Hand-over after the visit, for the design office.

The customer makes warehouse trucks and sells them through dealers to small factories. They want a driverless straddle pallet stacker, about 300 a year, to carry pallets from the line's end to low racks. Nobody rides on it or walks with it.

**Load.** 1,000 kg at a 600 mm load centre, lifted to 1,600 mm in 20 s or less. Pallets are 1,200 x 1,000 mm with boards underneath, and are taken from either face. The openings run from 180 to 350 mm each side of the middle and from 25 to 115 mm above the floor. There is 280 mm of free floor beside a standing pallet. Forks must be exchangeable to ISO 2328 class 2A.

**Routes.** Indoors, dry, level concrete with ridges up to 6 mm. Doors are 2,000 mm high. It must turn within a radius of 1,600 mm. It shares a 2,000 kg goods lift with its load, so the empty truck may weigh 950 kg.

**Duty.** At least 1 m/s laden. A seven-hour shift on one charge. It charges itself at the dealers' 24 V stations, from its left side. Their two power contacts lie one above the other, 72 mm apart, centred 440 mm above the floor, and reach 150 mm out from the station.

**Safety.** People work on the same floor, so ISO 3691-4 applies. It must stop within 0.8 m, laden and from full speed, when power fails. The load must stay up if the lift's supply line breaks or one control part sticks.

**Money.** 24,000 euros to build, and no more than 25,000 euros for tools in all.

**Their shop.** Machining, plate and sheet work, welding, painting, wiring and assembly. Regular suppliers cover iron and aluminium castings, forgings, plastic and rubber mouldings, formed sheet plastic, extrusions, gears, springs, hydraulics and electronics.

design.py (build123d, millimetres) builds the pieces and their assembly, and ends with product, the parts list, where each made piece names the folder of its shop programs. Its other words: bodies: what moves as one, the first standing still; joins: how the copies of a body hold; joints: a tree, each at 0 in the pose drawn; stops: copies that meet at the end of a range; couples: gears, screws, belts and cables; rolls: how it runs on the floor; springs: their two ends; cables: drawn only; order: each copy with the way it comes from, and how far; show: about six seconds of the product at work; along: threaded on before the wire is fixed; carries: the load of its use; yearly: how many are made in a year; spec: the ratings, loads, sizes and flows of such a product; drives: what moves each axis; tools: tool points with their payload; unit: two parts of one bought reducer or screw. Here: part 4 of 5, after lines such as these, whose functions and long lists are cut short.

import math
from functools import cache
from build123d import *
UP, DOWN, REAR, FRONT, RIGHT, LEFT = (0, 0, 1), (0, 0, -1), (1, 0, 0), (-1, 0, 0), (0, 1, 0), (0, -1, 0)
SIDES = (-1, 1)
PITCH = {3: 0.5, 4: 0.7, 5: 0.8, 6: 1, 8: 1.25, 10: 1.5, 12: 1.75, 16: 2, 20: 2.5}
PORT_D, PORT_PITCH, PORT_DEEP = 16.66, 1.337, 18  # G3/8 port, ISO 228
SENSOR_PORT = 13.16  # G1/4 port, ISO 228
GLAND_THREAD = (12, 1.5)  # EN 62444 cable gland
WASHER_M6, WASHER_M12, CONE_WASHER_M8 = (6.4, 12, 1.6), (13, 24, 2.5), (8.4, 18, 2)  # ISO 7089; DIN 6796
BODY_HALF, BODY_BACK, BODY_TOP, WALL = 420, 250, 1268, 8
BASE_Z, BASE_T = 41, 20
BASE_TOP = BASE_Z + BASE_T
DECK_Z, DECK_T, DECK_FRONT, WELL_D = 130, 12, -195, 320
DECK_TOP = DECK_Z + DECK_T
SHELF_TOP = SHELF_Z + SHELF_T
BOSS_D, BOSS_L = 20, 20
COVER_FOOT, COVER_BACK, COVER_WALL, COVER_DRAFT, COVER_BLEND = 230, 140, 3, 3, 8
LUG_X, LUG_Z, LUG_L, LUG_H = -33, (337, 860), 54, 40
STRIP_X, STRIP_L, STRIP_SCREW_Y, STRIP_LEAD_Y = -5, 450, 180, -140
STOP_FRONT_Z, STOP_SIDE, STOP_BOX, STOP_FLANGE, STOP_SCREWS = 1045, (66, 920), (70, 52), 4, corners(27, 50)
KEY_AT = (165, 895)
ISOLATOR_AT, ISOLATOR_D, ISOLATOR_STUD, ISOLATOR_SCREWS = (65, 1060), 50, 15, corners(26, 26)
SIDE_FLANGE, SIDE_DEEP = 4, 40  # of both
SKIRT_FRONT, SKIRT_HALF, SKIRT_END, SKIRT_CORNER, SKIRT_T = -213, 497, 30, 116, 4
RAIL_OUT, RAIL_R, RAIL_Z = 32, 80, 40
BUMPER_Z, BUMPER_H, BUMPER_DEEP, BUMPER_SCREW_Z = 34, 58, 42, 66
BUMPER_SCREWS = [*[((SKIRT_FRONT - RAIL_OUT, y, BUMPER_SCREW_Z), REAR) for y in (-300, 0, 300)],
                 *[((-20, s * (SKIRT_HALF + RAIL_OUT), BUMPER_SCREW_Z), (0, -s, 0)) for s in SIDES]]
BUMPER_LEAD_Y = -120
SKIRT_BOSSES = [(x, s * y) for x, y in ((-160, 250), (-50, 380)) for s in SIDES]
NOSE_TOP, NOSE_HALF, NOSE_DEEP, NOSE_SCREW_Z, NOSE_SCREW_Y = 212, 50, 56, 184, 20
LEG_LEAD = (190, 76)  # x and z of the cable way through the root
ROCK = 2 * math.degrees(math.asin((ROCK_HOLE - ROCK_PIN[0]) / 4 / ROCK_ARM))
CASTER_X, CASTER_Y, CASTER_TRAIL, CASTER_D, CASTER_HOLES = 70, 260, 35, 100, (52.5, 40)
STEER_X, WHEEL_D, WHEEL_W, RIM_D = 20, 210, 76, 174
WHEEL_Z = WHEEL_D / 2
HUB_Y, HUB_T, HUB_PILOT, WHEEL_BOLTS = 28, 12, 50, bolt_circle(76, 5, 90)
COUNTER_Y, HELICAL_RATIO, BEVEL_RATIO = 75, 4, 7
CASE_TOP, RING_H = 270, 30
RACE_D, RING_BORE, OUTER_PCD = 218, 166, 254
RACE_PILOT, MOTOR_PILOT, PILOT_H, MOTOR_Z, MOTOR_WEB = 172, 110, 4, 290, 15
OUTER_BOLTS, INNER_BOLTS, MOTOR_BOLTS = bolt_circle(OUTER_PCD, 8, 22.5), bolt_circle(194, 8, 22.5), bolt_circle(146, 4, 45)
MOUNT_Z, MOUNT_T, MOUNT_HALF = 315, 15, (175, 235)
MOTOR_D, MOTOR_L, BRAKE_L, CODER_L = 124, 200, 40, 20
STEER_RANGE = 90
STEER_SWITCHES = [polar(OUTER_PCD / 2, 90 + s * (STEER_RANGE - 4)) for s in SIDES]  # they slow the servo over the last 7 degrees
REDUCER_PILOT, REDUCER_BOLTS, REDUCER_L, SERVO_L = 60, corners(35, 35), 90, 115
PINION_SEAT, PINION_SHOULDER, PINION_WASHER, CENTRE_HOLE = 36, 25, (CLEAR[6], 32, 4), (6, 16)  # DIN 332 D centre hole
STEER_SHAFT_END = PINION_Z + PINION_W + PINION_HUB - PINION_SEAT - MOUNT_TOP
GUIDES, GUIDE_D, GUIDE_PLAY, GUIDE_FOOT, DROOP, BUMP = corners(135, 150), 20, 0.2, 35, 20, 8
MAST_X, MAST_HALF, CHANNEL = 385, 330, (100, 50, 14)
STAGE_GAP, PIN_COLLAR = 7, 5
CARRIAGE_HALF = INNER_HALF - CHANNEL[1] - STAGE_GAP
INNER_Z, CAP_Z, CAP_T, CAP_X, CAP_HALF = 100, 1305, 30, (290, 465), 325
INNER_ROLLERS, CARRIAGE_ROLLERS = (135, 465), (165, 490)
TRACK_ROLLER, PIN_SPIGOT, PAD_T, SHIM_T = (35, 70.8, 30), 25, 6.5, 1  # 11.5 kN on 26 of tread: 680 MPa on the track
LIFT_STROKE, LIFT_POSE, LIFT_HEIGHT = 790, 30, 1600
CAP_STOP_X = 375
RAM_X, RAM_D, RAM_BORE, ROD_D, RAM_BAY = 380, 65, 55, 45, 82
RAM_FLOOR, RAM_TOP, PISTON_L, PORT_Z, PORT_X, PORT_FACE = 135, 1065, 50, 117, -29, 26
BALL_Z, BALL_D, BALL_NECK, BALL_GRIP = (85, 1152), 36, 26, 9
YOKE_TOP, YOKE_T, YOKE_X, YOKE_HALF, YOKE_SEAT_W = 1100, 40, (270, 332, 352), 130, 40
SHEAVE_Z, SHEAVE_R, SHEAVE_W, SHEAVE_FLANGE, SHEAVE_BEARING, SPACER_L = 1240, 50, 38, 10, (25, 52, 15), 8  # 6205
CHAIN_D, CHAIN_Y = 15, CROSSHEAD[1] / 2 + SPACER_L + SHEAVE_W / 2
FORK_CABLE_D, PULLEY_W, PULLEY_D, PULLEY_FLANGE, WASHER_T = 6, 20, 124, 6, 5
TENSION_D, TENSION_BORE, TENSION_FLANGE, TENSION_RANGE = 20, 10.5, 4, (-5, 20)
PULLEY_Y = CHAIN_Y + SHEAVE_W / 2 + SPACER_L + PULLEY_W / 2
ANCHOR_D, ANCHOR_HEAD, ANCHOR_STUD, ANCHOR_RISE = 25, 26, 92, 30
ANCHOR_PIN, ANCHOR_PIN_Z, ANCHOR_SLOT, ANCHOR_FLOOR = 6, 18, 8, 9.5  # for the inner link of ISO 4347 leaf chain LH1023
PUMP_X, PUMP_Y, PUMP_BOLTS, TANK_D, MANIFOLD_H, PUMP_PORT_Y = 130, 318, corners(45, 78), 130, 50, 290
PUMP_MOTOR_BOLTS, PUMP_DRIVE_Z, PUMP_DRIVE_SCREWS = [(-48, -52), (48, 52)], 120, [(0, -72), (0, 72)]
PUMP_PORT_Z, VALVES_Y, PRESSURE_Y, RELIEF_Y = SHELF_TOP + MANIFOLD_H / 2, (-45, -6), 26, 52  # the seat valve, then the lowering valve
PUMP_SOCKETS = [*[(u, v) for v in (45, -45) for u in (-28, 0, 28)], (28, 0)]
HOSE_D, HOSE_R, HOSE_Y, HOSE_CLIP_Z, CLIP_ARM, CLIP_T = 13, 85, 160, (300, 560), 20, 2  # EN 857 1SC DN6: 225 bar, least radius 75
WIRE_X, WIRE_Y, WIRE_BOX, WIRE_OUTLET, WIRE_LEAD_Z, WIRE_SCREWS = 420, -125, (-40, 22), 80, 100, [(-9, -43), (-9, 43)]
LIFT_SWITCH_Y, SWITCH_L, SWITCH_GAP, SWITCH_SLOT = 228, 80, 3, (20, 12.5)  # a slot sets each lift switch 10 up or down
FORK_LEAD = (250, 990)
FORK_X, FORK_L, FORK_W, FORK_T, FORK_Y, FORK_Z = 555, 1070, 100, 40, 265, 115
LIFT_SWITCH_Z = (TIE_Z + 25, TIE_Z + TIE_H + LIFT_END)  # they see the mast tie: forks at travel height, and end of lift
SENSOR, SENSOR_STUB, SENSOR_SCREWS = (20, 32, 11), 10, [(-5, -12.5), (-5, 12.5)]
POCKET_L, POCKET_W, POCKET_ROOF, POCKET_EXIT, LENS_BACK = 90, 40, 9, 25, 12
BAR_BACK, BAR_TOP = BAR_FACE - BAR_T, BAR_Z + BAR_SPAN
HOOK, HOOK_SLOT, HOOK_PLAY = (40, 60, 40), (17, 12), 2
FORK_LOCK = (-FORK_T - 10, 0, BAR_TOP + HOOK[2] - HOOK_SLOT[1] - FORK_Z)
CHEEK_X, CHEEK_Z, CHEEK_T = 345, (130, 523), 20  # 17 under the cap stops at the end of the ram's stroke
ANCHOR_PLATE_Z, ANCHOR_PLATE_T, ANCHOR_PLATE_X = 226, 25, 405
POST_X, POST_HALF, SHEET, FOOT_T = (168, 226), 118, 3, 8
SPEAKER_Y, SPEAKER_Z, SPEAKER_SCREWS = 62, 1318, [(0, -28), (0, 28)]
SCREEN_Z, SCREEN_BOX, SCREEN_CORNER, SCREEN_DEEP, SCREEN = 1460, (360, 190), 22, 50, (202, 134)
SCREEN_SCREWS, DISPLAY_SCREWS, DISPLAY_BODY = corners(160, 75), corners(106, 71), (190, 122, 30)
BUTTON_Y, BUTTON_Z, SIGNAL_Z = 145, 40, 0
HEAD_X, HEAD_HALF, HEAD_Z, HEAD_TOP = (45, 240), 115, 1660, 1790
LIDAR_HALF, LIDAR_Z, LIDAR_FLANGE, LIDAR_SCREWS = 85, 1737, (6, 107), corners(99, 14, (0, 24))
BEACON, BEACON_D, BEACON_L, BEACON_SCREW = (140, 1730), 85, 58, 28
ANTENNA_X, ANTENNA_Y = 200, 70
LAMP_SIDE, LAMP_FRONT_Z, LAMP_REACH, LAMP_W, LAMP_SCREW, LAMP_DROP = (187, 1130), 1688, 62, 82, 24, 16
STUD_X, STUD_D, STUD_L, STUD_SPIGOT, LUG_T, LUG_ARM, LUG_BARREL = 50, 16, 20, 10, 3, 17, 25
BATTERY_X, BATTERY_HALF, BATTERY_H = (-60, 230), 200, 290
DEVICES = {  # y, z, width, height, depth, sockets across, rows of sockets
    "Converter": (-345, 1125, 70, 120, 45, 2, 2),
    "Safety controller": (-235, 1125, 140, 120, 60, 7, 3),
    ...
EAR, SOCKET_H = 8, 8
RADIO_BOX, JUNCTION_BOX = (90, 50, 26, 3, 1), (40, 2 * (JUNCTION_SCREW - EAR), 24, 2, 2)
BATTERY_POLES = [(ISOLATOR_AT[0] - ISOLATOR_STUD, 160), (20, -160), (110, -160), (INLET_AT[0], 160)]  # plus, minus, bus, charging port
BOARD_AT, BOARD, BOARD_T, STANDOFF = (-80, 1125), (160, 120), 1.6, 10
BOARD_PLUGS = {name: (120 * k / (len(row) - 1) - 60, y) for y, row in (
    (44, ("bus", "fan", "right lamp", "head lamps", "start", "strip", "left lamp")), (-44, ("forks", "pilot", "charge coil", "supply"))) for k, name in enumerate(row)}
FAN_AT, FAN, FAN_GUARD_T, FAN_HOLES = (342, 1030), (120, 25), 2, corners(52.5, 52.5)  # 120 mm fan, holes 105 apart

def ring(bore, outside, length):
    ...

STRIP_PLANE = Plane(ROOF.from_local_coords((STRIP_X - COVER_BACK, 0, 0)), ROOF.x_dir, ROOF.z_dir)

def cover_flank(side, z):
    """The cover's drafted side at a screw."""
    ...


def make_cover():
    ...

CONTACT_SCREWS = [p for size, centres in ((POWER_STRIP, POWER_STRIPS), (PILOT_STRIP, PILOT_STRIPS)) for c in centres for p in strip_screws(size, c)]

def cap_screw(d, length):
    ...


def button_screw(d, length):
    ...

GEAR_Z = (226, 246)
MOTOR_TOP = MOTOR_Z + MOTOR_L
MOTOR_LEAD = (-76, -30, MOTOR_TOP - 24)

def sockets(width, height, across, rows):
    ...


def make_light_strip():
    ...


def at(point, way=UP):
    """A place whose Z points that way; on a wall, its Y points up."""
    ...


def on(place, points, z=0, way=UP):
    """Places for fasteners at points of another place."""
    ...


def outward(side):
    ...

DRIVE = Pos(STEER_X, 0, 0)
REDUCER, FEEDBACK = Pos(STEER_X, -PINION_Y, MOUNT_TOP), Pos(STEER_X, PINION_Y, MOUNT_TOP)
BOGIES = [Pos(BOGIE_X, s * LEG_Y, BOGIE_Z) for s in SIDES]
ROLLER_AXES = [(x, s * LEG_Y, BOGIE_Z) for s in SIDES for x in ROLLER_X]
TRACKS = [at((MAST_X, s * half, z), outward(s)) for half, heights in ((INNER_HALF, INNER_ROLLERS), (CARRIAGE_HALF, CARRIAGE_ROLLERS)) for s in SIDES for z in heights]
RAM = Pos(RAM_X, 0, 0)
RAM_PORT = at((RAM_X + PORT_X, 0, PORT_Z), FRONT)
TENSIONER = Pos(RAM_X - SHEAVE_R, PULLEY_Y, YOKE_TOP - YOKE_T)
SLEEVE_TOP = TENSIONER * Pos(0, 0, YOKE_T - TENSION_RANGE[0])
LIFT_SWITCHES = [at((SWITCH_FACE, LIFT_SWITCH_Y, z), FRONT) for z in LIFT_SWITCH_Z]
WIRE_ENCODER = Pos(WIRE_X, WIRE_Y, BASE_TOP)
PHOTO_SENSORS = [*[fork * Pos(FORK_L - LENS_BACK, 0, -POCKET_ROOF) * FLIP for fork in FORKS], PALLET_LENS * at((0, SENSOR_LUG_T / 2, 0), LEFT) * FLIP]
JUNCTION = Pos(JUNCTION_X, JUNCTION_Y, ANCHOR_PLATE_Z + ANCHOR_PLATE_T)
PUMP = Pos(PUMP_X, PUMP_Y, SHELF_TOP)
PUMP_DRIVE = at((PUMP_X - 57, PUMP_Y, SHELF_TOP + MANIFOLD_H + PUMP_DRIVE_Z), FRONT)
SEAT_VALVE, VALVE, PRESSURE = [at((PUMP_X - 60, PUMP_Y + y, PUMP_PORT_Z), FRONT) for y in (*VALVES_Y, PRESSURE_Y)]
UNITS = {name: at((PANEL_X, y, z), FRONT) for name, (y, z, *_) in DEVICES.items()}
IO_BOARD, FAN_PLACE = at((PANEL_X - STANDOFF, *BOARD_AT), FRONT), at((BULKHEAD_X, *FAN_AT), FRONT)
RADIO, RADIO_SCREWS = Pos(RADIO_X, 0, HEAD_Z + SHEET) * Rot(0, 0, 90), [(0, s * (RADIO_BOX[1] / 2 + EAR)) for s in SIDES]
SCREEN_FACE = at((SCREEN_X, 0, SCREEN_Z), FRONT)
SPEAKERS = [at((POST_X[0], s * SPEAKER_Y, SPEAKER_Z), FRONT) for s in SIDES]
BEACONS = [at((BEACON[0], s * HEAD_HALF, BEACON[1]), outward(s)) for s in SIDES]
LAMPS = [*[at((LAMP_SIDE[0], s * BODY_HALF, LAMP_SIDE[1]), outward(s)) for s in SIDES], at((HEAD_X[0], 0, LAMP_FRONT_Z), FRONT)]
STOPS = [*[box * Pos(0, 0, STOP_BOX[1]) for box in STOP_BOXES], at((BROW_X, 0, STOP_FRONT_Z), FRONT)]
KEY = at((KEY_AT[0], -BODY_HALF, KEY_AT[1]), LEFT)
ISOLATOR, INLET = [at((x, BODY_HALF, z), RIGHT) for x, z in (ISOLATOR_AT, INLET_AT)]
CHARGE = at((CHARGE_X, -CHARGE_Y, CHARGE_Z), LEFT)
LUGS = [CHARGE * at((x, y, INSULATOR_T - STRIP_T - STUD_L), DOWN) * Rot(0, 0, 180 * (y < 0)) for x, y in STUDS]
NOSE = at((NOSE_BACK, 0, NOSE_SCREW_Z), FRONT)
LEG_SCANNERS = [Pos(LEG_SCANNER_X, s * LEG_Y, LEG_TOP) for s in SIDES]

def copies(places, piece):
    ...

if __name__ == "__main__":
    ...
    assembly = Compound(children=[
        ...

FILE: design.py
        *copies(on(NOSE, [(s * NOSE_SCREW_Y, 0) for s in SIDES], -SHEET, DOWN), cap_screw(5, 12)),  # Nose screw
        *copies(on(Location(), SKIRT_BOSSES, DECK_TOP), cap_screw(8, 25)),  # Skirt screw
        Location() * make_cover(),  # Cover-1
        *copies([cover_flank(s, z).location for s in SIDES for z in LUG_Z], ring(*WASHER_M6)),  # Cover washer
        *copies([cover_flank(s, z).offset(1.6).location for s in SIDES for z in LUG_Z], button_screw(6, 12)),  # Cover screw
        STRIP_PLANE.location * make_light_strip(),  # Light strip-1
        *copies(on(STRIP_PLANE.location, [(0, s * STRIP_SCREW_Y) for s in SIDES], -COVER_WALL, DOWN), button_screw(4, 8)),  # Strip screw
    ])


# ---------------------------------------------------------------- chains, hose and cables

BEND = 3.4  # radius, in diameters
PLUS, MINUS, POWER, SIGNAL, SAFETY, DATA = "red plastic", "black plastic", "orange plastic", "#303030 plastic", "yellow plastic", "#2d6fb5 plastic"
HOSE_X = BODY_BACK + BOSS_L + CLIP_T + HOSE_D / 2
HOSE_ENDS = [Pos(HOSE_X, HOSE_Y - HOSE_R - 5, PORT_Z), Pos(HOSE_X, HOSE_Y + HOSE_R + 5, PUMP_PORT_Z)]


def to(x=None, y=None, z=None):
    """A straight run that keeps the coordinates not named."""
    return lambda point: Vector(*[old if new is None else new for old, new in zip(point, (x, y, z))])


def terminal(place, x=0, y=0, z=0, way=UP, body="chassis"):
    """Where a lead leaves a piece, and which way."""
    plane = Plane(place * at((x, y, z), way))
    return body, plane.origin, plane.z_dir


def socket(name, k, shift=0):
    *_, width, height, depth, across, rows = {**DEVICES, "Radio": RADIO_BOX, "Junction box": JUNCTION_BOX}[name]
    u, v = sockets(width, height, across, rows)[k]
    place = {**UNITS, "Radio": RADIO, "Junction box": JUNCTION}[name]
    return terminal(place, u, v + shift, depth + SOCKET_H, body="carriage" if place is JUNCTION else "chassis")


def plug(name, shift=0):
    u, v = BOARD_PLUGS[name]
    return terminal(IO_BOARD, u + shift, v, BOARD_T)


def pole(k):
    return terminal(Location(), *BATTERY_POLES[k], SHELF_TOP + BATTERY_H + 10)


def pump_socket(k):
    return terminal(PUMP_DRIVE, *PUMP_SOCKETS[k], 53)


def sensor_plug(k):
    return terminal(PHOTO_SENSORS[k], -SENSOR[0] - SENSOR_STUB, 0, SENSOR[2] / 2, FRONT, "carriage")


def contact(k):
    return terminal(CHARGE, *CONTACT_SCREWS[k], -WASHER_M6[2] - 6, DOWN)


def behind(place, depth, x=0, y=0):
    """The back of something that is mounted through a panel."""
    return terminal(place, x, y, -depth, DOWN)


def lead(d, finish, start, *moves, radius=None):
    """Straight runs and round bends from one terminal to another. A body's name says what carries the lead from there on."""
    (body, point, _), (last_body, last, way) = start, moves[-1]
    turns = [(body, point)]
    for move in moves[:-1]:
        if isinstance(move, str):
            body = move
        else:
            turns.append((body, move(turns[-1][1])))
    before = last + way * (turns[-1][1] - last).dot(way)
    if (before - turns[-1][1]).length < 7 * d and len(turns) > 2:
        turns.pop()
    turns += [*([(body, before)] if (before - turns[-1][1]).length > 0.1 else []), (last_body, last)]
    ways = [(b - a).normalized() for (_, a), (_, b) in zip(turns, turns[1:])]
    through = [(*turns[0], ways[0])]
    for (body, corner), a, b in zip(turns[1:], ways, ways[1:]):
        run = (radius or BEND * d) * math.tan(math.radians(a.get_angle(b)) / 2)
        through += [(body, corner - a * run, a), (body, corner + b * run, b)][:2 if run > 0.5 else 1]
    through.append((*turns[-1], ways[-1]))
    return {"d": d, "finish": finish, "through": [[body, list(point), list(way)] for body, point, way in through]}


def over_sheave(y):
    return [["inner mast", [RAM_X - SHEAVE_R * math.cos(a), y, SHEAVE_Z + SHEAVE_R * math.sin(a)], [math.sin(a), 0, math.cos(a)]] for a in (k * math.pi / 4 for k in range(5))]


def chain(y):
    # leaf chain LH1023, 15 x 15, breaking at 33 kN and carrying 5.7; drawn as a round cable
    return {"d": CHAIN_D, "finish": "blackened steel", "through": [
        ["chassis", [RAM_X - SHEAVE_R, y, YOKE_TOP + ANCHOR_RISE + ANCHOR_PIN_Z], UP], *over_sheave(y),
        ["carriage", [RAM_X + SHEAVE_R, y, ANCHOR_PLATE_Z + ANCHOR_PLATE_T + ANCHOR_RISE + ANCHOR_PIN_Z], DOWN]]}


def over_pulley(rise, fall):
    """The fork cable runs beside the chains, over a pulley of its own, from the tensioner to a gland in the carriage."""
    return {**rise, "through": [*rise["through"], *over_sheave(PULLEY_Y), *fall["through"]]}


def tip_lead(side, *moves):
    """Out of the pocket, and along the groove in the fork's side."""
    return lead(3, SIGNAL, sensor_plug(side > 0), to(x=FORK_X + FORK_L - POCKET_L + 18), to(y=side * FORK_Y + FORK_W / 2 - 5.5),
                to(x=BAR_BACK - 15), to(z=CHEEK_Z[0] - 5), to(y=side * 190), to(x=ANCHOR_PLATE_X - 10), *moves)


def leg_lead(side, *moves):
    return lead(5, SAFETY, behind(LEG_SCANNERS[side > 0], 0), to(z=LEG_LEAD[1]), to(x=LEG_LEAD[0]), to(y=side * 382), *moves)


def from_motor(d, finish, start, *moves):
    """The motor doesn't steer: its leads follow only the suspension."""
    return lead(d, finish, ("mount", *start[1:]), *moves)


CABLES = [
    *[chain(s * CHAIN_Y) for s in SIDES],
    {"d": 1, "finish": "stainless steel", "through": [["chassis", [WIRE_X, WIRE_Y, BASE_TOP + WIRE_OUTLET], UP], ["carriage", [WIRE_X, WIRE_Y, ANCHOR_PLATE_Z - 5], UP]]},  # draw wire
    # the hose, with a swept steel elbow crimped to each end
    lead(10, "zinc steel", terminal(RAM_PORT, z=28), to(x=HOSE_X), terminal(HOSE_ENDS[0], way=LEFT)),
    lead(HOSE_D, "black rubber", terminal(HOSE_ENDS[0], way=RIGHT), to(y=HOSE_Y), to(z=PUMP_PORT_Z), terminal(HOSE_ENDS[1], way=LEFT), radius=HOSE_R),
    lead(10, "zinc steel", terminal(HOSE_ENDS[1], way=RIGHT), to(y=PUMP_PORT_Y), terminal(PUMP, 88, PUMP_PORT_Y - PUMP_Y, MANIFOLD_H / 2, REAR)),

    # battery rail
    lead(14, PLUS, pole(0), to(z=ISOLATOR_AT[1]), behind(ISOLATOR, SIDE_DEEP + 15, ISOLATOR_STUD)),
    lead(14, PLUS, behind(ISOLATOR, SIDE_DEEP + 15, -ISOLATOR_STUD), to(y=-246), socket("Main fuse", 0)),
    lead(4, "copper", socket("Main fuse", 2), to(x=125), socket("Main contactor", 0)),  # link of 25 x 4
    lead(14, PLUS, socket("Main contactor", 2), to(x=35), to(z=645), socket("Drive fuses", 1)),
    lead(10, PLUS, socket("Drive fuses", 3), to(x=105), socket("Traction drive", 0)),
    lead(12, PLUS, socket("Drive fuses", 0), to(x=-25), to(y=346), pump_socket(0)),
    lead(7, PLUS, socket("Drive fuses", 2), to(x=115), to(z=430), to(y=-349), socket("Steering drive", 3)),
    lead(14, MINUS, pole(1), to(z=1060), to(y=-255.5), socket("Return bar", 0)),
    lead(12, MINUS, socket("Return bar", 1), to(x=55), to(z=674), to(x=-60, y=290), pump_socket(2)),
    lead(10, MINUS, socket("Return bar", 3), to(x=110), socket("Traction drive", 1)),
    lead(7, MINUS, socket("Return bar", 4), to(x=130), to(y=-359, z=690), to(z=320), socket("Steering drive", 8)),
    # charging
    lead(12, PLUS, terminal(LUGS[0], 0, LUG_ARM, LUG_BARREL), to(y=-378), to(x=70, z=540), socket("Charge contactor", 2)),
    lead(12, MINUS, terminal(LUGS[1], 0, LUG_ARM, LUG_BARREL), to(y=-360.5), to(x=50), socket("Return bar", 5)),
    lead(4, "copper", socket("Charge contactor", 0), to(x=125), socket("Charge fuse", 2)),  # link of 25 x 4
    lead(12, PLUS, socket("Charge fuse", 0), to(x=110), socket("Main fuse", 1, -4)),
    lead(12, POWER, behind(INLET, SIDE_DEEP), to(y=BATTERY_POLES[3][1]), pole(3)),
    lead(4, SAFETY, behind(INLET, SIDE_DEEP, 0, 13), to(y=355), to(z=1105), to(x=85), to(y=-170), to(y=-215, z=1125), socket("Safety controller", 16)),  # a plug is in
    lead(3, SIGNAL, contact(5), to(y=-590), to(x=118, y=-560, z=442), to(y=-395), to(x=-15), to(z=1020), to(y=-57), plug("pilot", -3)),
    lead(3, SIGNAL, contact(6), to(y=-590), to(x=122, y=-560, z=436), to(y=-391), to(x=-22), to(z=1027), to(y=-63), plug("pilot", 3)),
    lead(4, SIGNAL, plug("charge coil"), to(x=130), to(z=1035), to(y=-340), to(x=112, z=880), socket("Charge contactor", 1)),
    # control rail
    lead(4, PLUS, socket("Main fuse", 1, 5), to(x=150), socket("Control fuse", 0)),
    lead(4, PLUS, socket("Control fuse", 1), to(x=140), to(y=-304, z=990), to(z=891), to(x=KEY_AT[0], y=-340), behind(KEY, 30, 0, -5)),
    lead(4, PLUS, behind(KEY, 30, 0, 4), to(y=-366), to(x=70), to(z=1045), to(y=-328), socket("Converter", 2)),
    lead(4, PLUS, socket("Converter", 2, -4), to(x=100), to(z=1045), to(y=-370), to(z=600), to(y=-362, z=515), socket("Traction drive", 7)),
    lead(4, PLUS, socket("Traction drive", 7, -4), to(x=100), socket("Steering drive", 4)),
    lead(4, PLUS, socket("Converter", 2, 4), to(x=-5), to(y=318), to(x=-35), pump_socket(4)),
    lead(4, MINUS, socket("Return bar", 2), to(x=85), to(z=1000), socket("Converter", 3)),
    lead(6, POWER, socket("Converter", 0), to(x=120), to(z=1125), to(y=-140), plug("supply")),
    lead(5, POWER, socket("Converter", 1), to(x=110), socket("Safety controller", 6)),
    lead(6, DATA, plug("bus"), to(x=120), to(y=39), socket("Computer", 3)),
    # traction and steering
    from_motor(16, POWER, terminal(DRIVE, *MOTOR_LEAD, LEFT), "chassis", to(y=-340.5), socket("Traction drive", 6)),
    from_motor(4, SIGNAL, terminal(DRIVE, 40, 0, MOTOR_TOP + BRAKE_L), to(z=570), "chassis", to(y=-250), to(z=500), to(x=100), socket("Traction drive", 4)),
    from_motor(5, DATA, terminal(DRIVE, 0, 0, MOTOR_TOP + BRAKE_L + CODER_L), to(z=595), "chassis", to(y=-235), to(x=85), to(y=-340.5), socket("Traction drive", 2)),
    lead(9, POWER, terminal(REDUCER, 0, -42, REDUCER_L + SERVO_L - 50, LEFT, "mount"), to(y=-271), "chassis", socket("Steering drive", 0)),
    lead(5, DATA, terminal(REDUCER, 0, -42, REDUCER_L + SERVO_L - 15, LEFT, "mount"), to(y=-297), "chassis", socket("Steering drive", 1)),
    lead(5, DATA, terminal(FEEDBACK, z=55, body="mount"), to(z=500), to(x=-160), "chassis", to(y=-271), socket("Steering drive", 5)),
    lead(4, SIGNAL, terminal(DRIVE, *STEER_SWITCHES[0], MOUNT_Z - 2 + SWITCH_L, body="mount"), to(z=465), "chassis", to(x=110, y=-120), to(x=95, y=-200), to(y=-310), to(z=290), socket("Steering drive", 6)),
    lead(4, SIGNAL, terminal(DRIVE, *STEER_SWITCHES[1], MOUNT_Z - 2 + SWITCH_L, body="mount"), to(z=495), "chassis", to(y=-323), socket("Steering drive", 7)),
    lead(5, DATA, socket("Traction drive", 5), to(x=128), socket("Steering drive", 2)),
    lead(5, DATA, socket("Safety controller", 12), to(x=60), to(z=1040), to(y=-335), to(z=590), to(x=95), to(y=-375.5), socket("Traction drive", 3)),
    # lift
    lead(5, DATA, socket("Safety controller", 7), to(x=110), to(z=1025), to(y=100), to(x=-15), to(y=318), pump_socket(1)),
    lead(4, SAFETY, socket("Safety controller", 10), to(x=70), to(z=1015), to(y=70), to(x=-45), to(y=270), to(z=925), pump_socket(6)),  # the lowering valve's supply
    lead(4, SAFETY, socket("Safety controller", 9), to(x=95), to(z=1010), to(y=85), to(x=-30), to(y=262), to(z=800), terminal(SEAT_VALVE, z=65)),
    lead(4, SIGNAL, pump_socket(5), to(x=-15), terminal(VALVE, z=65)),
    lead(4, SIGNAL, pump_socket(3), to(x=-5), terminal(PRESSURE, z=45)),
    lead(5, DATA, terminal(WIRE_ENCODER, WIRE_BOX[0], 0, WIRE_LEAD_Z - BASE_TOP, FRONT), to(x=200), to(y=-358), to(z=160), to(x=100), to(x=18, y=-318), socket("Safety controller", 20)),
    lead(4, SAFETY, socket("Safety controller", 14), to(x=120), to(z=1035), to(y=LIFT_SWITCH_Y), terminal(LIFT_SWITCHES[1], z=SWITCH_L)),
    lead(4, SAFETY, socket("Safety controller", 19), to(x=18), to(y=-311, z=1060), to(z=LIFT_SWITCH_Z[0]), to(x=140), to(x=215, y=-215), to(y=LIFT_SWITCH_Y),
         terminal(LIFT_SWITCHES[0], z=SWITCH_L)),
    over_pulley(  # cable for drag chains, 5 x 0.5 mm2, least radius 45
        lead(FORK_CABLE_D, SIGNAL, plug("forks"), to(x=150), to(z=1031), to(y=FORK_LEAD[0]), to(z=FORK_LEAD[1]), to(x=285), "tensioner",
             to(x=RAM_X - SHEAVE_R, y=PULLEY_Y), terminal(SLEEVE_TOP, z=25, way=DOWN, body="tensioner")),
        lead(FORK_CABLE_D, SIGNAL, terminal(RAM, SHEAVE_R, PULLEY_Y, 420, DOWN, "carriage"), to(z=185), to(x=372), to(z=345), socket("Junction box", 2))),
    tip_lead(-1, to(z=360), to(x=465), socket("Junction box", 3)),
    tip_lead(1, to(z=320), socket("Junction box", 1)),
    lead(3, SIGNAL, sensor_plug(2), to(x=455), to(y=165), to(x=385), to(z=330), socket("Junction box", 0)),
    # safety circuit
    lead(5, SAFETY, socket("Safety controller", 11), to(x=115), to(z=1010), to(y=-352), socket("Main contactor", 1)),
    lead(5, DATA, pole(2), to(z=1040), to(y=-195), socket("Safety controller", 8)),
    lead(4, SAFETY, behind(STOPS[0], 30), to(y=-395), to(z=1210), to(y=-255), socket("Safety controller", 4)),
    lead(4, SAFETY, behind(STOPS[1], 30), to(y=395), to(x=20), to(z=1210), to(y=-195), socket("Safety controller", 1)),
    lead(4, SAFETY, behind(STOPS[2], 30), to(x=-150), to(z=1169), socket("Safety controller", 2)),
    lead(5, SAFETY, terminal(Location(), SKIRT_FRONT - RAIL_OUT, BUMPER_LEAD_Y, BUMPER_SCREW_Z, REAR), to(x=-180), to(y=-365), to(x=100), to(z=170), to(x=18, y=-356), to(z=1081), socket("Safety controller", 13)),
    lead(5, SAFETY, behind(NOSE, 0), to(x=-160), to(y=-285), to(x=36), to(z=620), to(x=18, z=640), to(z=1125), socket("Safety controller", 17)),
    leg_lead(-1, to(x=115), to(z=200), to(x=18, y=-364), to(z=1169), socket("Safety controller", 5)),
    leg_lead(1, to(z=220), to(y=-215), to(x=18), to(y=-326), to(z=1150), socket("Safety controller", 3)),
    lead(6, DATA, socket("Safety controller", 0), to(x=100), to(z=1125), socket("Computer", 2)),
    # computer, post and head
    lead(6, DATA, socket("Computer", 0), to(x=120), socket("Network switch", 3)),
    lead(6, DATA, socket("Computer", 1), to(x=120), to(z=1235), to(y=30), to(x=200), to(z=SCREEN_Z), behind(SCREEN_FACE, DISPLAY_BODY[2], -30)),
    lead(6, DATA, socket("Network switch", 1), to(x=135), to(z=1245), to(y=70), to(x=205), to(z=1665), to(y=-5), to(z=1760), terminal(Location(), 110, 40, 1760, REAR)),
    lead(5, DATA, socket("Network switch", 0), to(x=85), to(z=1245), to(y=10), to(x=190), to(z=1765), socket("Radio", 1)),
    lead(3, MINUS, socket("Radio", 0), to(z=1715), behind(Pos(ANTENNA_X, -ANTENNA_Y, HEAD_TOP), 12)),
    lead(3, MINUS, socket("Radio", 2), to(z=1715), behind(Pos(ANTENNA_X, ANTENNA_Y, HEAD_TOP), 12)),
    *[lead(3, SIGNAL, behind(SCREEN_FACE, DISPLAY_BODY[2], -s * SPEAKER_Y, -20), to(x=215), behind(speaker, 20)) for s, speaker in zip(SIDES, SPEAKERS)],
    *[lead(3, finish, *start, to(z=1240), to(y=s * 15 - 25), to(x=200), to(z=SCREEN_Z + 15), to(x=158), to(y=s * BUTTON_Y, z=SCREEN_Z + BUTTON_Z), behind(SCREEN_FACE, 30, -s * BUTTON_Y, BUTTON_Z))
      for s, finish, *start in ((-1, SIGNAL, plug("start"), to(x=175)), (1, SAFETY, socket("Safety controller", 15), to(x=130), to(y=-185, z=1150)))],  # start, and stop with reset
    *[lead(3, SIGNAL, behind(SCREEN_FACE, 30, s * BUTTON_Y, BUTTON_Z - 5), to(x=154), behind(SCREEN_FACE, 30, s * BUTTON_Y, SIGNAL_Z)) for s in SIDES],
    # lamps and fan
    lead(4, SIGNAL, plug("head lamps", 5), to(x=175), to(z=1225), to(y=-55), to(x=208), to(z=1675), to(x=BEACON[0]), to(z=BEACON[1]), behind(BEACONS[0], 0)),
    lead(4, SIGNAL, plug("head lamps", -5), to(x=125), to(z=1230), to(y=-10), to(x=208), to(z=1700), to(x=BEACON[0] + 25), to(y=60), to(x=BEACON[0], z=BEACON[1]), behind(BEACONS[1], 0)),
    lead(4, SIGNAL, plug("head lamps"), to(x=135), to(z=1230), to(y=-50), to(x=195), to(z=1720), to(x=70), behind(LAMPS[2], 22 - LAMP_REACH)),
    lead(4, SIGNAL, plug("left lamp"), to(x=140), to(z=1230), to(y=-396), to(z=LAMP_SIDE[1]), behind(LAMPS[0], 22 - LAMP_REACH)),
    lead(4, SIGNAL, plug("right lamp"), to(x=140), to(z=1210), to(y=380), to(x=LAMP_SIDE[0]), behind(LAMPS[1], 22 - LAMP_REACH)),
    lead(4, SIGNAL, plug("strip"), to(x=60), to(y=STRIP_LEAD_Y, z=1200), behind(STRIP_PLANE.location, 0, 0, STRIP_LEAD_Y)),
    lead(3, SIGNAL, plug("fan"), to(x=150), to(z=1220), to(y=FAN_AT[0]), terminal(FAN_PLACE, z=FAN[1])),
]


# ---------------------------------------------------------------- the product

GREY, YELLOW, BLACK, ZINC = "#4c4a4f paint", "#e2a500 paint", "black plastic", "zinc steel"
S235, S355 = "mild steel S235", "structural steel S355"


def made(names, material, finish=GREY, **more):
    return {name: {"folder": name.lower().replace(" ", "_"), "material": material, "finish": finish, **more} for name in names.split(", ")}


def bought(names, what, finish=None, **more):
    return {name: {"bought": what, **({"finish": finish} if finish else {}), **more} for name in names.split(", ")}


def thread(d, points, way, length, male=False, pitch=None):
    return [{"male": male, "d": d, "pitch": pitch or PITCH[d], "from": list(p), "to": list(Vector(p) + Vector(way) * length)} for p in points]


def level(points, z):
    return [(x, y, z) for x, y in points]


def n(name, first, last=None):
    """The copies 1 to first, or first to last."""
    return [f"{name}-{k}" for k in (range(first, last + 1) if last else range(1, first + 1))]


def one(names):
    return [name if name[-1].isdigit() else f"{name}-1" for name in names.split(", ")]


def joined(how, first, others):
    return [[one(first)[0], other, how] for other in (one(others) if isinstance(others, str) else others)]


def put(names, way=None, travel=0, **more):
    return {"put": one(names) if isinstance(names, str) else names, **({"from": list(way), "travel": travel} if way else {}), **more}


def group(name, steps, way=None, travel=0, **more):
    return [{"group": name, "steps": steps}, put([f"@{name}"], way, travel, **more)]


def hinge(name, on_body, moves, point, axis, **more):
    return {"name": name, "type": "hinge", "on": on_body, "moves": moves, "at": list(point), "axis": list(axis), **more}


ORIGIN = [(0, 0, 0)]
GEARBOX, MOTOR = "bevel-helical wheel gearbox 28:1, 300 N m", "servo motor 24 V 1.5 kW 3000 rpm with safety encoder and 8 N m brake with hand release"
SLEWING, GEARMOTOR = "four-point slewing bearing with motor flange, 120 teeth of module 2.5", "servo gearmotor 24 V 400 W with planetary reducer 40:1"
PACK = ("hydraulic power unit: motor 24 V 2.2 kW, drive with a separate valve supply, gear pump 7.1 L/min, relief at 140 bar, then two check valves in series, "
        "proportional pressure-compensated lowering valve 0.4 to 8 L/min and a normally closed seat valve in series")
CYLINDER = "single-acting hydraulic cylinder 55/45 x 790, honed, with guide rings and a ball seat at each end, tested at 250 bar"
LOAD_WHEEL = "load wheel 85 x 70, polyurethane cast and bonded on steel, for 6204 bearings, 700 kg"
DRIVE_WHEEL, CASTER, TRACK = "drive wheel 210 x 76, polyurethane on cast iron, 900 kg", "swivel caster 100 x 41, 350 kg", "mast guide roller bearing 35 x 70.8 x 30"
ENCODER, DISPLAY, LAMP, STOP = "multi-turn absolute encoder 24 V, CANopen Safety, keyed shaft", "10 inch touch panel 24 V 8 W", "red line lamp 24 V 10 W", "emergency stop button 22 mm, two channels"
NECK_THREAD, PORT_STUD = thread(22, ORIGIN, DOWN, 14, True, 1.5), thread(PORT_D, ORIGIN, DOWN, 12, True, PORT_PITCH)

PIECES = {
    **made("Bulkhead, Left side, Right side, Top deck, Deck, Shelf, Root top, Front web, Rear web, Mast brace, Mast gusset, Cover lug, Cover ledge, Boss, Leg cap, Leg tip, Mast foot, Sensor lug", S235),
    **made("Base plate, Leg, Outer channel, Inner channel, Mast tie, Roller pin, Upper bar, Lower bar, Carriage post, Carriage cheek", S355),
    **made("Ram beam, Ram yoke, Yoke seat, Crosshead, Rocker plate, Drive bed", S355),
    **made("Anchor plate", S355, threads=thread(GLAND_THREAD[0], [(RAM_X + SHEAVE_R, PULLEY_Y, 0)], UP, ANCHOR_PLATE_T, pitch=GLAND_THREAD[1])),
    **made("Drive plate", S355, threads=thread(12, level(STEER_SWITCHES, 0), UP, MOUNT_T, pitch=1)),
    **made("Mast cap", S355, threads=thread(16, [(CAP_STOP_X, s * (CARRIAGE_HALF - CHEEK_T / 2), 0) for s in SIDES], UP, CAP_T)),
    **made("Skirt ledge, Skirt wall, Skirt top, Bumper rail, Nose hood, Nose bracket, Charge foot, Charge neck, Charge back, Charge rim, Charge pillar", S235),
    **made("Post foot, Post, Post back, Screen back, Screen rim, Screen pillar, Screen front, Head tray, Head hood, Lamp bracket", S235),
    **made("Cover", "ABS", YELLOW),
    **made("Roller spacer, Roller collar, Sheave spacer, Spring seat, End washer, Pinion washer", S235, ZINC),
    **made("Tension sleeve", S235, ZINC, threads=thread(GLAND_THREAD[0], [(0, 0, YOKE_T - TENSION_RANGE[0])], DOWN, 10, pitch=GLAND_THREAD[1])),
    **made("Roller axle, Bogie pin, Sheave axle, Sheave, Guide post, Steering pinion", "alloy steel 42CrMo4", "blackened steel"),
    **made("Feedback pinion", "steel C45", "blackened steel"),
    **made("Chain anchor", "alloy steel 42CrMo4", "blackened steel", threads=thread(16, [(0, 0, -ANCHOR_STUD)], UP, ANCHOR_STUD - 8, True)),
    **made("Guide bush", "cast iron", "cast iron"),
    **made("Thrust pad", "phosphor bronze", "phosphor bronze"),
    **made("Drive spring, Tension spring", "spring steel", "blackened steel"),
    **made("Cable pulley", "acetal (POM)", "white plastic"),
    **made("Insulator", "phenolic laminate", "#4f9a5c plastic"),
    **made("Power strip, Power stud, Pilot strip", "copper", "copper"),
    **made("Control panel, Drive panel", "aluminium 5052-H32", "aluminium"),
    **made("IO board", "FR4", "green plastic"),

    **bought("Gear case", GEARBOX, "#33475b paint", material="cast iron", grams=15000, threads=thread(10, level(OUTER_BOLTS, CASE_TOP), DOWN, 15)),
    **bought("Gearbox input", GEARBOX, "steel", grams=150),
    **bought("Countershaft", GEARBOX, "steel", grams=2000),
    **bought("Gearbox output", GEARBOX, "steel", grams=3000, threads=thread(10, [(x, HUB_Y, WHEEL_Z + z) for x, z in WHEEL_BOLTS], RIGHT, 15)),
    **bought("Motor stator", MOTOR, "black paint", material="aluminium", grams=7500),
    **bought("Motor rotor", MOTOR, "steel", grams=3500),
    **bought("Brake", MOTOR, ZINC, grams=2200),
    **bought("Brake disc", MOTOR, "steel", grams=200),
    **bought("Motor encoder", MOTOR, BLACK, grams=150),
    **bought("Slewing gear", SLEWING, "steel", grams=7000, threads=thread(10, [(0, OUTER_PCD / 2, RING_H)], DOWN, 20)),
    **bought("Slewing race", SLEWING, "steel", grams=6700,
             threads=thread(10, level(INNER_BOLTS, MOUNT_Z - CASE_TOP), DOWN, 25) + thread(8, level(MOTOR_BOLTS, MOTOR_Z - CASE_TOP), DOWN, MOTOR_WEB)),
    **bought("Steering reducer", GEARMOTOR, "aluminium", grams=2400),
    **bought("Steering shaft", GEARMOTOR, "steel", grams=600, threads=thread(CENTRE_HOLE[0], [(0, 0, STEER_SHAFT_END)], UP, CENTRE_HOLE[1])),
    **bought("Steering servo", GEARMOTOR, "black paint", grams=1400),
    **bought("Angle encoder", ENCODER, "aluminium", grams=300),
    **bought("Encoder shaft", ENCODER, "stainless steel", grams=50),
    **bought("Wheel hub", DRIVE_WHEEL, "black paint", material="cast iron", grams=5000),
    **bought("Drive tyre", DRIVE_WHEEL, "#9a8468 plastic", grams=1000),
    **bought("Caster plate", CASTER, ZINC, grams=750),
    **bought("Caster fork", CASTER, ZINC, grams=950),
    **bought("Caster wheel", CASTER, "#9a8468 plastic", grams=900),
    **bought("Track inner", TRACK, "steel", grams=330),
    **bought("Track roller", TRACK, "steel", grams=310),
    **bought("Roller bearing outer, Roller bearing inner", "BEARING 6204"),
    **bought("Sheave bearing outer, Sheave bearing inner", "BEARING 6205"),
    **bought("Roller core", LOAD_WHEEL, "steel", grams=1150),
    **bought("Roller tyre", LOAD_WHEEL, "#9a8468 plastic", grams=170),
    **bought("Pivot bush", "plain bush 16 x 18 x 10, PTFE on steel", "steel", grams=4),
    **bought("Fork", "forged, hardened and tempered fork 100 x 40 x 1070, ISO 2328 class 2A, proof-loaded to ISO 2330, with sensor pocket and cable groove", GREY,
             material="alloy steel 42CrMo4", grams=46000,
             threads=thread(10, [FORK_LOCK], DOWN, HOOK[2] - HOOK_SLOT[1]) + thread(3, [(FORK_L - LENS_BACK + x, y, -POCKET_ROOF) for x, y in SENSOR_SCREWS], UP, 7.5)),
    **bought("Lead guard", "rubber strip 8 x 3", "black rubber", material="rubber EPDM", grams=32),
    **bought("Ram foot", CYLINDER, ZINC, material=S355, grams=700, threads=thread(10, [(0, 0, 1 - BASE_T)], UP, 20)),
    **bought("Ram tube", CYLINDER, "black paint", material=S355, grams=8400, threads=thread(PORT_D, [(PORT_X, 0, PORT_Z - BALL_Z[0])], REAR, PORT_DEEP, pitch=PORT_PITCH)),
    **bought("Ram rod", CYLINDER, "chrome", material="hardened shaft steel", grams=12600),
    **bought("Rod swivel", CYLINDER, ZINC, material=S355, grams=700),
    **bought("Manifold", PACK, "aluminium", grams=4000, threads=thread(PORT_D, [(60, PUMP_PORT_Y - PUMP_Y, MANIFOLD_H / 2)], FRONT, PORT_DEEP, pitch=PORT_PITCH)
             + thread(14, [(-60, y, MANIFOLD_H / 2) for y in VALVES_Y], REAR, 20, pitch=1.5) + thread(SENSOR_PORT, [(-60, PRESSURE_Y, MANIFOLD_H / 2)], REAR, 16, pitch=PORT_PITCH)
             + thread(6, level(PUMP_MOTOR_BOLTS, MANIFOLD_H), DOWN, 15) + [t for s in SIDES for t in thread(6, [(s * (TANK_D / 2 - 5), 0, -20)], (-s, 0, 0), 12)]),
    **bought("Oil tank", PACK, "white plastic", grams=4500),
    **bought("Pump motor", PACK, "black paint", grams=9000, threads=thread(5, [(-57, 0, PUMP_DRIVE_Z + z) for _, z in PUMP_DRIVE_SCREWS], REAR, 12)),
    **bought("Pump drive", PACK, "aluminium", grams=900),
    **bought("Valve coil, Seat valve", PACK, BLACK, grams=300, threads=thread(14, ORIGIN, DOWN, 18, True, 1.5)),
    **bought("Hose fitting", "hose fitting G3/8 with captive face seal", ZINC, grams=60, threads=PORT_STUD),
    **bought("Burst valve", "hose-burst valve G3/8 with captive face seal, shutting at 16 L/min", ZINC, grams=70, threads=PORT_STUD),
    **bought("Pressure sensor", "pressure sensor G1/4, 250 bar, 24 V", "stainless steel", grams=60, threads=thread(SENSOR_PORT, ORIGIN, DOWN, 12, True, PORT_PITCH)),
    **bought("Hose clip", "rubber-lined P-clip 13, DIN 3016", ZINC, grams=12),
    **bought("Pad shim", "shim washer 9 x 45 x 1", "steel", grams=12),
    **bought("Bed shim", "pack of shim washers 13 x 30 x 6, in leaves of 0.1 to 2", "steel", grams=27),
    **bought("Bed washer", "spherical washer with conical seat for M12, DIN 6319 C and D", "blackened steel", grams=18),
    **bought("Grease nipple", "grease nipple M6, DIN 71412", ZINC, grams=2, threads=thread(6, ORIGIN, DOWN, 5.5, True)),
    **bought("Anchor pin", "hardened connecting pin for leaf chain LH1023", "blackened steel", grams=7),
    **bought("Battery", "LiFePO4 battery 24 V 200 Ah, 300 A, with management board, protection, fuse, thermistors and a port for a hand charger", "#28507a paint", grams=58000),
    **bought("Isolator", "battery isolator 24 V 300 A with lockable handle", "red plastic", grams=280),
    **bought("Charge inlet", "charging socket 24 V 50 A with cap and two auxiliary contacts that the plug opens", BLACK, grams=120),
    **bought("Charge lug", "upright cable lug 50 mm2 for M8", "nickel", material="copper", grams=35),
    **bought("Lug washer", "conical spring washer M8, DIN 6796", "stainless steel", grams=3),
    **bought("Converter", "isolated DC-DC converter 24 V to 24 V 240 W", "aluminium", grams=600),
    **bought("Safety controller", "two-channel safety controller 24 V 6 W", "yellow plastic", grams=500),
    **bought("Computer", "fanless vehicle computer 24 V 25 W", "aluminium", grams=1500),
    **bought("Network switch", "Ethernet switch 24 V 3 W", "#2d4f8a paint", grams=350),
    **bought("Main fuse", "fuse 200 A in its holder", BLACK, grams=150),
    **bought("Charge fuse", "fuse 125 A in its holder", BLACK, grams=150),
    **bought("Control fuse", "fuse 15 A in its holder", BLACK, grams=50),
    **bought("Drive fuses", "fuse block with bus bar, and fuses of 125, 50 and 100 A", BLACK, grams=320),
    **bought("Key switch", "key switch 22 mm, 24 V 20 A, for panels to 8 mm", "nickel", grams=70, threads=NECK_THREAD),
    **bought("Main contactor", "contactor 24 V 250 A with mirror contact", BLACK, grams=650),
    **bought("Charge contactor", "contactor 24 V 150 A with auxiliary contact", BLACK, grams=550),
    **bought("Return bar", "insulated bus bar 250 A", BLACK, grams=250),
    **bought("Traction drive", "servo drive 24 V, 80 A, 200 A peak, with precharge, safe torque off, safe speed and safe brake output", "aluminium", grams=1900),
    **bought("Steering drive", "servo drive 24 V, 25 A, 60 A peak, with precharge and safe torque off", "aluminium", grams=900),
    **bought("Radio", "wireless client 24 V 5 W", "grey plastic", grams=180),
    **bought("Junction box", "sensor distributor, three ways", BLACK, grams=90),
    **bought("Fan", "fan 120 x 25, 24 V 4 W", BLACK, grams=160),
    **bought("Fan guard", "finger guard for a 120 mm fan", BLACK, material="PA6", grams=15),
    **bought("Wire encoder", "draw-wire encoder 2 m, 24 V, CANopen Safety", "aluminium", grams=450),
    **bought("Limit switch", "two-channel inductive switch M12 x 1, 24 V", "nickel", grams=40, threads=thread(12, ORIGIN, UP, SWITCH_L, True, 1)),
    **bought("Photo sensor", "photoelectric block sensor 32 x 20 x 11 with M8 socket, 24 V", BLACK, grams=12),
    **bought("Bumper", "safety contact edge 58 x 42 on its carrier, bent to order", "black rubber", grams=2600,
             threads=[t for point, way in BUMPER_SCREWS for t in thread(5, [point], -Vector(way), 10)]),
    **bought("Nose scanner", "safety laser scanner 80 x 80 x 86, IEC 61496 type 3, 275 degrees, two safe outputs, 24 V 6 W", BLACK, grams=600,
             threads=thread(5, [(s * NOSE_SCREW_Y, 0, 0) for s in SIDES], UP, 10)),
    **bought("Leg scanner", "safety laser scanner, IEC 61496 type 3, 270 degrees, 24 V 6 W", BLACK, grams=500),
    **bought("Head scanner", "navigation lidar 24 V 10 W", BLACK, grams=800, threads=thread(3, [(HEAD_X[0] + SHEET, y, z) for y, z in LIDAR_SCREWS], REAR, LIDAR_FLANGE[0])),
    **bought("Beacon", "amber LED beacon 24 V 3 W", "#ffb400 plastic", grams=160, threads=thread(4, [(s * BEACON_SCREW, 0, 0) for s in SIDES], UP, 10)),
    **bought("Antenna", "puck antenna 2.4 and 5 GHz", BLACK, grams=35, threads=thread(12, ORIGIN, DOWN, 12, True, 1)),
    **bought("Line lamp", LAMP, "black paint", grams=260, threads=[t for s in SIDES for t in thread(5, [(s * LAMP_W / 2, 0, 0)], (-s, 0, 0), 10)]),
    **bought("Lamp lens", LAMP, "#ff1040 plastic", grams=8),
    **bought("Light strip", "LED light bar 24 V 6 W", "#ff5a28 plastic", grams=120, threads=thread(4, [(0, s * STRIP_SCREW_Y, 0) for s in SIDES], UP, 7)),
    **bought("Stop box", "flanged die-cast button enclosure 70 x 70", GREY, material="aluminium", grams=220, threads=thread(22, [(0, 0, STOP_BOX[1])], DOWN, 16, pitch=1.5)),
    **bought("Stop button", STOP, "yellow plastic", grams=45, threads=NECK_THREAD),
    **bought("Screen stop", STOP, BLACK, grams=35, threads=NECK_THREAD),
    **bought("Stop knob", STOP, "red plastic", grams=15),
    **bought("Push button", "push button 22 mm, 24 V", "stainless steel", grams=35, threads=NECK_THREAD),
    **bought("Signal lamp", "lit push button 22 mm, 24 V 0.5 W", "red plastic", grams=20, threads=NECK_THREAD),
    **bought("Button nut", "panel nut M22 x 1.5", BLACK, grams=3, threads=thread(22, ORIGIN, UP, 5, pitch=1.5)),
    **bought("Display", DISPLAY, BLACK, grams=800),
    **bought("Display glass", DISPLAY, "#8c96ff plastic", grams=80),
    **bought("Speaker", "loudspeaker 8 ohm 3 W", BLACK, grams=60),
    **bought("Standoff", "hexagon spacer M3 x 10, male and female", "brass", grams=2, threads=thread(3, ORIGIN, DOWN, 5, True) + thread(3, [(0, 0, STANDOFF)], DOWN, 7)),
    **bought("Small bush", "push-in cable bush for a 14 mm hole", BLACK, material="PA6", grams=0.4),
    **bought("Large bush", "push-in cable bush for an 18 mm hole", BLACK, material="PA6", grams=1),
    **bought("Hose bush", "push-in cable bush for a 32 mm hole", BLACK, material="PA6", grams=2),
    **bought("Charge bush", "push-in cable bush for a 60 mm hole", BLACK, material="PA6", grams=2),
    **bought("Leg conduit", "cable conduit 18 x 15 with end bush", BLACK, material="PA6", grams=19),

    # Steel screws are of class 8.8. Those in the drive, the mast and the rollers go in with medium thread locker.
    **bought("Board screw", "ISO4762 M3x6"),
    **bought("Sensor screw", "ISO4762 M3x16"),
    **bought("Unit screw, Junction screw", "ISO4762 M4x10"),
    **bought("Fan screw", "ISO4762 M4x35"),
    **bought("Wire screw", "ISO4762 M5x10"),
    **bought("Bumper screw, Nose screw, Pump drive screw, Wire encoder screw", "ISO4762 M5x12"),
    **bought("Encoder screw", "ISO4762 M5x16"),
    **bought("Contact screw", "ISO4762 M6x20", "brass", material="brass C260"),
    **bought("Tank screw", "ISO4762 M6x12"),
    **bought("Reducer screw, Pump motor screw, Pinion screw, Insulator screw", "ISO4762 M6x20"),
    **bought("Bush screw", "ISO4762 M6x30"),
    **bought("Caster screw, Battery screw, Clip screw, Fork stop, Lug screw", "ISO4762 M8x16"),
    **bought("Panel screw, Charge screw", "ISO4762 M8x20"),
    **bought("Motor screw, Skirt screw, Post screw", "ISO4762 M8x25"),
    **bought("Steering lug", "ISO4762 M10x16"),
    **bought("End screw", "ISO4762 M10x20"),
    **bought("Wheel screw", "ISO4762 M10x25"),
    **bought("Ring screw", "ISO4762 M10x30"),
    **bought("Race screw, Fork lock", "ISO4762 M10x35"),
    **bought("Yoke screw", "ISO4762 M10x60"),
    **bought("Steering stop", "ISO4762 M12x25"),
    **bought("Guide screw", "ISO4762 M12x30"),
    **bought("Bed screw", "ISO4762 M12x45"),
    **bought("Crosshead screw", "ISO4762 M12x50"),
    **bought("Display screw, Speaker screw, Hood screw, Head scanner screw", "ISO7380 M3x8"),
    **bought("Strip screw", "ISO7380 M4x8"),
    **bought("Beacon screw, Screen screw", "ISO7380 M4x10"),
    **bought("Stop box screw, Radio screw", "ISO7380 M4x12"),
    **bought("Lamp screw", "ISO7380 M5x10"),
    **bought("Leg scanner screw, Side screw", "ISO7380 M5x12"),
    **bought("Bracket screw", "ISO7380 M5x16"),
    **bought("Cover screw", "ISO7380 M6x12", "blackened steel"),
    **bought("Cover washer", "ISO7089 M6", "blackened steel"),
    **bought("Contact washer", "ISO7089 M6", "brass", material="brass C260"),
    **bought("Insulator washer", "ISO7089 M6"),
    **bought("Tension washer", "ISO7089 M12"),
    **bought("Pad screw", "ISO10642 M8x20"),
    **bought("Pump screw", "ISO4017 M8x20"),
    **bought("Foot screw", "ISO4017 M12x20"),
    **bought("Cap stop", "ISO4017 M16x50"),
    **bought("Feedback lock", "ISO4026 M4x8"),
    **bought("Axle lock", "ISO4026 M5x12"),
    **bought("Pinion lock", "ISO4026 M6x10"),
    **bought("Bogie lock", "ISO4026 M6x12"),
    **bought("Crosshead lock", "ISO4026 M8x20"),
    **bought("Anchor nut, Stop nut", "ISO4032 M16"),
    **bought("Anchor locknut", "ISO4035 M16"),
    **bought("Switch nut, Antenna nut", "ISO4035 M12x1"),
    **bought("Radio nut", "ISO10511 M4"),
    **bought("Bracket nut", "ISO7040 M5"),
    **bought("Anchor clip", "DIN6799 5"),
    **bought("Feedback clip", "DIN6799 8"),
    **bought("Rock pin", "hardened dowel pin DIN 6325 12 m6 x 20", "steel", material="bearing steel 100Cr6", grams=18),
    **bought("Cable gland", "GLAND M12"),
}


def pair(name, k):
    return n(name, 2 * k - 1, 2 * k)


def track_parts(first, last):
    return [c for name in ("Roller pin", "Track inner", "Pad shim", "Thrust pad", "Pad screw") for c in n(name, first, last)]

BODIES = {
    "chassis": ["Bulkhead-1"],
    "mount": [*one("Drive plate, Slewing race, Steering reducer, Steering servo, Angle encoder, Motor stator, Brake, Motor encoder"), *n("Motor screw", 4), *n("Race screw", 8),
              *n("Steering stop", 2), *n("Reducer screw", 4), *n("Encoder screw", 2), *n("Limit switch", 2), *n("Switch nut", 2), *n("Guide bush", 4), *n("Bush screw", 16), *n("Grease nipple", 4)],
    "steering": [*one("Gear case, Slewing gear, Steering lug"), *n("Ring screw", 8)],
    "wheel": [*one("Gearbox output, Wheel hub, Drive tyre"), *n("Wheel screw", 5)],
    "countershaft": one("Countershaft"),
    "rotor": one("Motor rotor, Brake disc, Gearbox input"),
    "pinion": one("Steering shaft, Steering pinion, Pinion lock, Pinion washer, Pinion screw"),
    "feedback": one("Encoder shaft, Feedback pinion, Feedback lock, Feedback clip"),
    "inner mast": [*one("Mast cap, Mast tie, Ram rod, Rod swivel, Crosshead, Sheave axle"), *n("Inner channel", 2), *n("Cap stop", 2), *n("Stop nut", 2),
                   *track_parts(1, 4), *n("Crosshead screw", 2), *n("Crosshead lock", 2), *n("Sheave bearing inner", 4), *n("Sheave spacer", 5), *n("End washer", 2, 3), *n("End screw", 2, 3)],
    "carriage": [*one("Upper bar, Lower bar, Anchor plate, Sensor lug, Junction box, Wire screw, Cable gland-2"), *track_parts(5, 8), *n("Photo sensor", 3), *n("Sensor screw", 6),
                 *[c for name in ("Carriage post", "Carriage cheek", "Fork", "Lead guard", "Fork lock", "Fork stop", "Junction screw") for c in n(name, 2)],
                 *[c for name in ("Chain anchor", "Anchor pin", "Anchor clip", "Anchor nut", "Anchor locknut") for c in n(name, 3, 4)]],
    "tensioner": one("Tension sleeve, Tension washer, Cable gland"),
    "cable pulley": one("Cable pulley"),
    **{f"sheave {k}": [f"Sheave-{k}", *pair("Sheave bearing outer", k)] for k in (1, 2)},
    **{f"guide roller {k}": [f"Track roller-{k}"] for k in range(1, 9)},
    **{f"bogie {k}": [*[c for name in ("Rocker plate", "Pivot bush", "Roller axle", "Roller spacer") for c in pair(name, k)],
                      *[c for name in ("Roller bearing inner", "Roller collar", "Axle lock") for c in n(name, 4 * k - 3, 4 * k)]] for k in (1, 2)},
    **{f"load roller {k}": [f"Roller core-{k}", f"Roller tyre-{k}", *pair("Roller bearing outer", k)] for k in range(1, 5)},
    **{f"caster {k}": [f"Caster fork-{k}"] for k in (1, 2)},
    **{f"caster wheel {k}": [f"Caster wheel-{k}"] for k in (1, 2)},
}

LIFT_RANGE = [-LIFT_POSE, LIFT_STROKE - LIFT_POSE]
JOINTS = [
    {"name": "suspension", "type": "slide", "on": "chassis", "moves": "mount", "at": [STEER_X, 0, MOUNT_Z], "axis": UP, "range": [-DROOP, BUMP]},
    hinge("steer", "mount", "steering", (STEER_X, 0, CASE_TOP + RING_H / 2), UP, range=[-STEER_RANGE, STEER_RANGE]),
    hinge("traction", "steering", "wheel", (STEER_X, 0, WHEEL_Z), RIGHT),
    hinge("countershaft", "steering", "countershaft", (STEER_X, COUNTER_Y, GEAR_Z[0]), UP),
    hinge("traction rotor", "steering", "rotor", (STEER_X, 0, MOTOR_Z + MOTOR_L / 2), UP),
    hinge("steering pinion", "mount", "pinion", REDUCER.position, UP),
    hinge("feedback pinion", "mount", "feedback", FEEDBACK.position, UP),
    {"name": "lift", "type": "slide", "on": "chassis", "moves": "inner mast", "at": [RAM_X, 0, RAM_TOP], "axis": UP, "range": LIFT_RANGE},  # the ram's lean in its ball seats, 0.3 degrees, is left out
    {"name": "forks", "type": "slide", "on": "inner mast", "moves": "carriage", "at": [MAST_X, 0, sum(CARRIAGE_ROLLERS) / 2], "axis": UP, "range": LIFT_RANGE},
    {"name": "tensioner", "type": "slide", "on": "chassis", "moves": "tensioner", "at": list(TENSIONER.position), "axis": UP, "range": list(TENSION_RANGE), "holds_by": "load"},  # the cable's pull
    hinge("cable pulley", "inner mast", "cable pulley", (RAM_X, PULLEY_Y, SHEAVE_Z), RIGHT),
    *[hinge(f"sheave {k}", "inner mast", f"sheave {k}", (RAM_X, s * CHAIN_Y, SHEAVE_Z), RIGHT) for k, s in enumerate(SIDES, 1)],
    *[hinge(f"guide roller {k}", "inner mast" if k < 5 else "carriage", f"guide roller {k}", (t * Pos(0, 0, PIN_COLLAR + TRACK_ROLLER[2] / 2)).position, RIGHT) for k, t in enumerate(TRACKS, 1)],
    *[hinge(f"bogie {k}", "chassis", f"bogie {k}", bogie.position, RIGHT, range=[-ROCK, ROCK], holds_by="load") for k, bogie in enumerate(BOGIES, 1)],
    *[hinge(f"load roller {k}", f"bogie {(k + 1) // 2}", f"load roller {k}", point, RIGHT) for k, point in enumerate(ROLLER_AXES, 1)],
    *[hinge(f"caster {k}", "chassis", f"caster {k}", (CASTER_X, s * CASTER_Y, DECK_Z - 14), UP) for k, s in enumerate(SIDES, 1)],
    *[hinge(f"caster wheel {k}", f"caster {k}", f"caster wheel {k}", (CASTER_X + CASTER_TRAIL, s * CASTER_Y, CASTER_D / 2), RIGHT) for k, s in enumerate(SIDES, 1)],
]

JOINS = [  # welds are MAG fillets; the cable bushes have small barbs and are taken as pressed
    *joined("weld", "Bulkhead", [*one("Left side, Right side, Top deck, Deck, Shelf, Base plate"), *n("Root top", 2), *n("Mast brace", 6), *n("Boss", 11), *n("Boss", 20, 21)]),
    *joined("weld", "Ram beam", "Base plate, Mast brace-1, Mast brace-4"),
    *joined("weld", "Top deck", ["Cover ledge-1", *n("Boss", 16, 19)]),
    *[j for k, side in enumerate(("Left side", "Right side"), 1) for j in (
        *joined("weld", side, [*one("Deck, Shelf, Top deck, Base plate"), f"Root top-{k}", *pair("Cover lug", k)]),
        *joined("weld", f"Outer channel-{k}", ["Base plate-1", f"Root top-{k}", *n("Mast brace", 3 * k - 2, 3 * k)]),
        *joined("weld", f"Mast foot-{k}", f"Outer channel-{k}, Root top-{k}"),
        *joined("weld", f"Mast gusset-{k}", f"Bulkhead, Outer channel-{k}, Mast foot-{k}"),
        *joined("weld", f"Yoke seat-{k}", f"Bulkhead, Outer channel-{k}, Mast brace-{3 * k}"),
        *joined("weld", f"Front web-{k}", f"Base plate, Root top-{k}"),
        *joined("weld", f"Rear web-{k}", f"Base plate, Root top-{k}"),
        *joined("weld", f"Leg-{k}", ["Base plate-1", f"Root top-{k}", *pair("Leg cap", k)]),
        *joined("weld", f"Leg tip-{k}", f"Leg cap-{2 * k}"),
        *joined("weld", f"Inner channel-{k}", [*one("Mast cap, Mast tie"), *pair("Roller pin", k)]),
        *joined("weld", f"Carriage cheek-{k}", [*one("Upper bar, Lower bar, Anchor plate"), *pair("Roller pin", k + 2)]),
        *joined("weld", f"Carriage post-{k}", "Upper bar, Lower bar"),
        *joined("press", f"Leg tip-{k}", f"Rock pin-{k}"),
        *joined("glue", f"Fork-{k}", f"Lead guard-{k}"),
        *joined("solder", f"Power strip-{k}", f"Power stud-{k}"),  # silver-brazed by torch
        *joined("press", side, f"Small bush-{2 * k}, Large bush-{k}, Leg conduit-{k}"),
        *joined("press", f"Sheave-{k}", pair("Sheave bearing outer", k)))],
    *[j for k in (1, 2, 3) for j in joined("press", f"Lamp bracket-{k}", f"Small bush-{2 * k - 1}")],
    *joined("press", "Head tray", "Small bush-6"),
    *joined("press", "Head hood", n("Small bush", 7, 8)),
    *joined("press", "Nose bracket", "Small bush-9"),
    *joined("press", "Bumper rail", "Small bush-10"),
    *joined("press", "Bulkhead", [*n("Large bush", 3, 4), "Hose bush-1"]),
    *joined("press", "Left side", "Charge bush-1"),
    *joined("press", "Charge back", "Charge bush-2"),
    *joined("weld", "Lower bar", "Anchor plate, Sensor lug"),
    *joined("weld", "Skirt ledge", [*one("Skirt wall, Bumper rail"), *n("Boss", 12, 15)]),
    *joined("weld", "Skirt wall", "Skirt top, Nose hood, Nose bracket"),
    *joined("weld", "Post", "Post foot, Post back, Screen back, Head tray"),
    *joined("weld", "Screen back", ["Screen rim-1", *n("Screen pillar", 4)]),
    *joined("weld", "Charge neck", "Charge foot, Charge back"),
    *joined("weld", "Charge back", ["Charge rim-1", *n("Charge pillar", 4)]),
    *joined("glue", "Display", "Display glass"),  # bonded by the panel's maker
    *[j for k in range(1, 5) for j in (
        *joined("press", f"Rocker plate-{k}", f"Pivot bush-{k}"),
        *joined("press", f"Roller core-{k}", pair("Roller bearing outer", k)))],
]


def both_sides(names_of, travel):
    """A step from the left and one from the right."""
    return [put(names_of(k), outward(s), travel) for k, s in enumerate(SIDES, 1)]


def bearing(name, k):
    return [f"{name} outer-{k}", f"{name} inner-{k}"]


def guide_rollers(first):
    return [step for k in range(first, first + 4) for way in [LEFT if k - first < 2 else RIGHT]
            for step in (put(f"Track inner-{k}, Track roller-{k}", way, 40), *[put(f"{name}-{k}", way, 20) for name in ("Pad shim", "Thrust pad")], put(f"Pad screw-{k}", way, 30))]


def anchors(first):
    return [step for k, s in enumerate(SIDES, first) for step in (
        *group(f"anchor {k}", [put(f"Chain anchor-{k}"), put(f"Anchor locknut-{k}", DOWN, 80)], UP, 80), put(f"Anchor nut-{k}", DOWN, 55),
        put(f"Anchor pin-{k}", outward(s), 40), put(f"Anchor clip-{k}", (s, 0, 0), 12))]


def bogie(k):
    """Stacked up from its left plate, and pinned into the leg."""
    plate = lambda j: [put(f"Rocker plate-{j}"), put(f"Pivot bush-{j}", RIGHT, 15)]
    roller = lambda j: [put(f"Roller collar-{2 * j - 1}", RIGHT, 100), *group(f"roller {j}", [
        put(f"Roller core-{j}, Roller tyre-{j}"), put(bearing("Roller bearing", 2 * j - 1), LEFT, 30), put(f"Roller spacer-{j}", RIGHT, 70), put(bearing("Roller bearing", 2 * j), RIGHT, 30)], RIGHT, 100),
        put(f"Roller collar-{2 * j}", RIGHT, 20)]
    return [*group(f"bogie {k}", [*plate(2 * k - 1), put(pair("Roller axle", k), RIGHT, 20), *roller(2 * k - 1), *roller(2 * k),
                                  *group(f"rocker {k}", plate(2 * k), RIGHT, 20), put(n("Axle lock", 4 * k - 3, 4 * k), DOWN, 20)], UP, 120),
            put(f"Bogie pin-{k}", RIGHT, 130), put(f"Bogie lock-{k}", DOWN, 20), put(f"Rock pin-{k}", RIGHT, 25)]


def line_lamp(k, way, sideways):
    return [put(f"Lamp bracket-{k}", way, 30), put([*pair("Bracket screw", k), f"Small bush-{2 * k - 1}"], way, 90),
            put(f"Small bush-{2 * k}", -Vector(way), 10), put(f"Line lamp-{k}, Lamp lens-{k}", way, 60),
            put(f"Lamp screw-{2 * k - 1}", -Vector(sideways), 20), put(f"Lamp screw-{2 * k}", sideways, 20)]
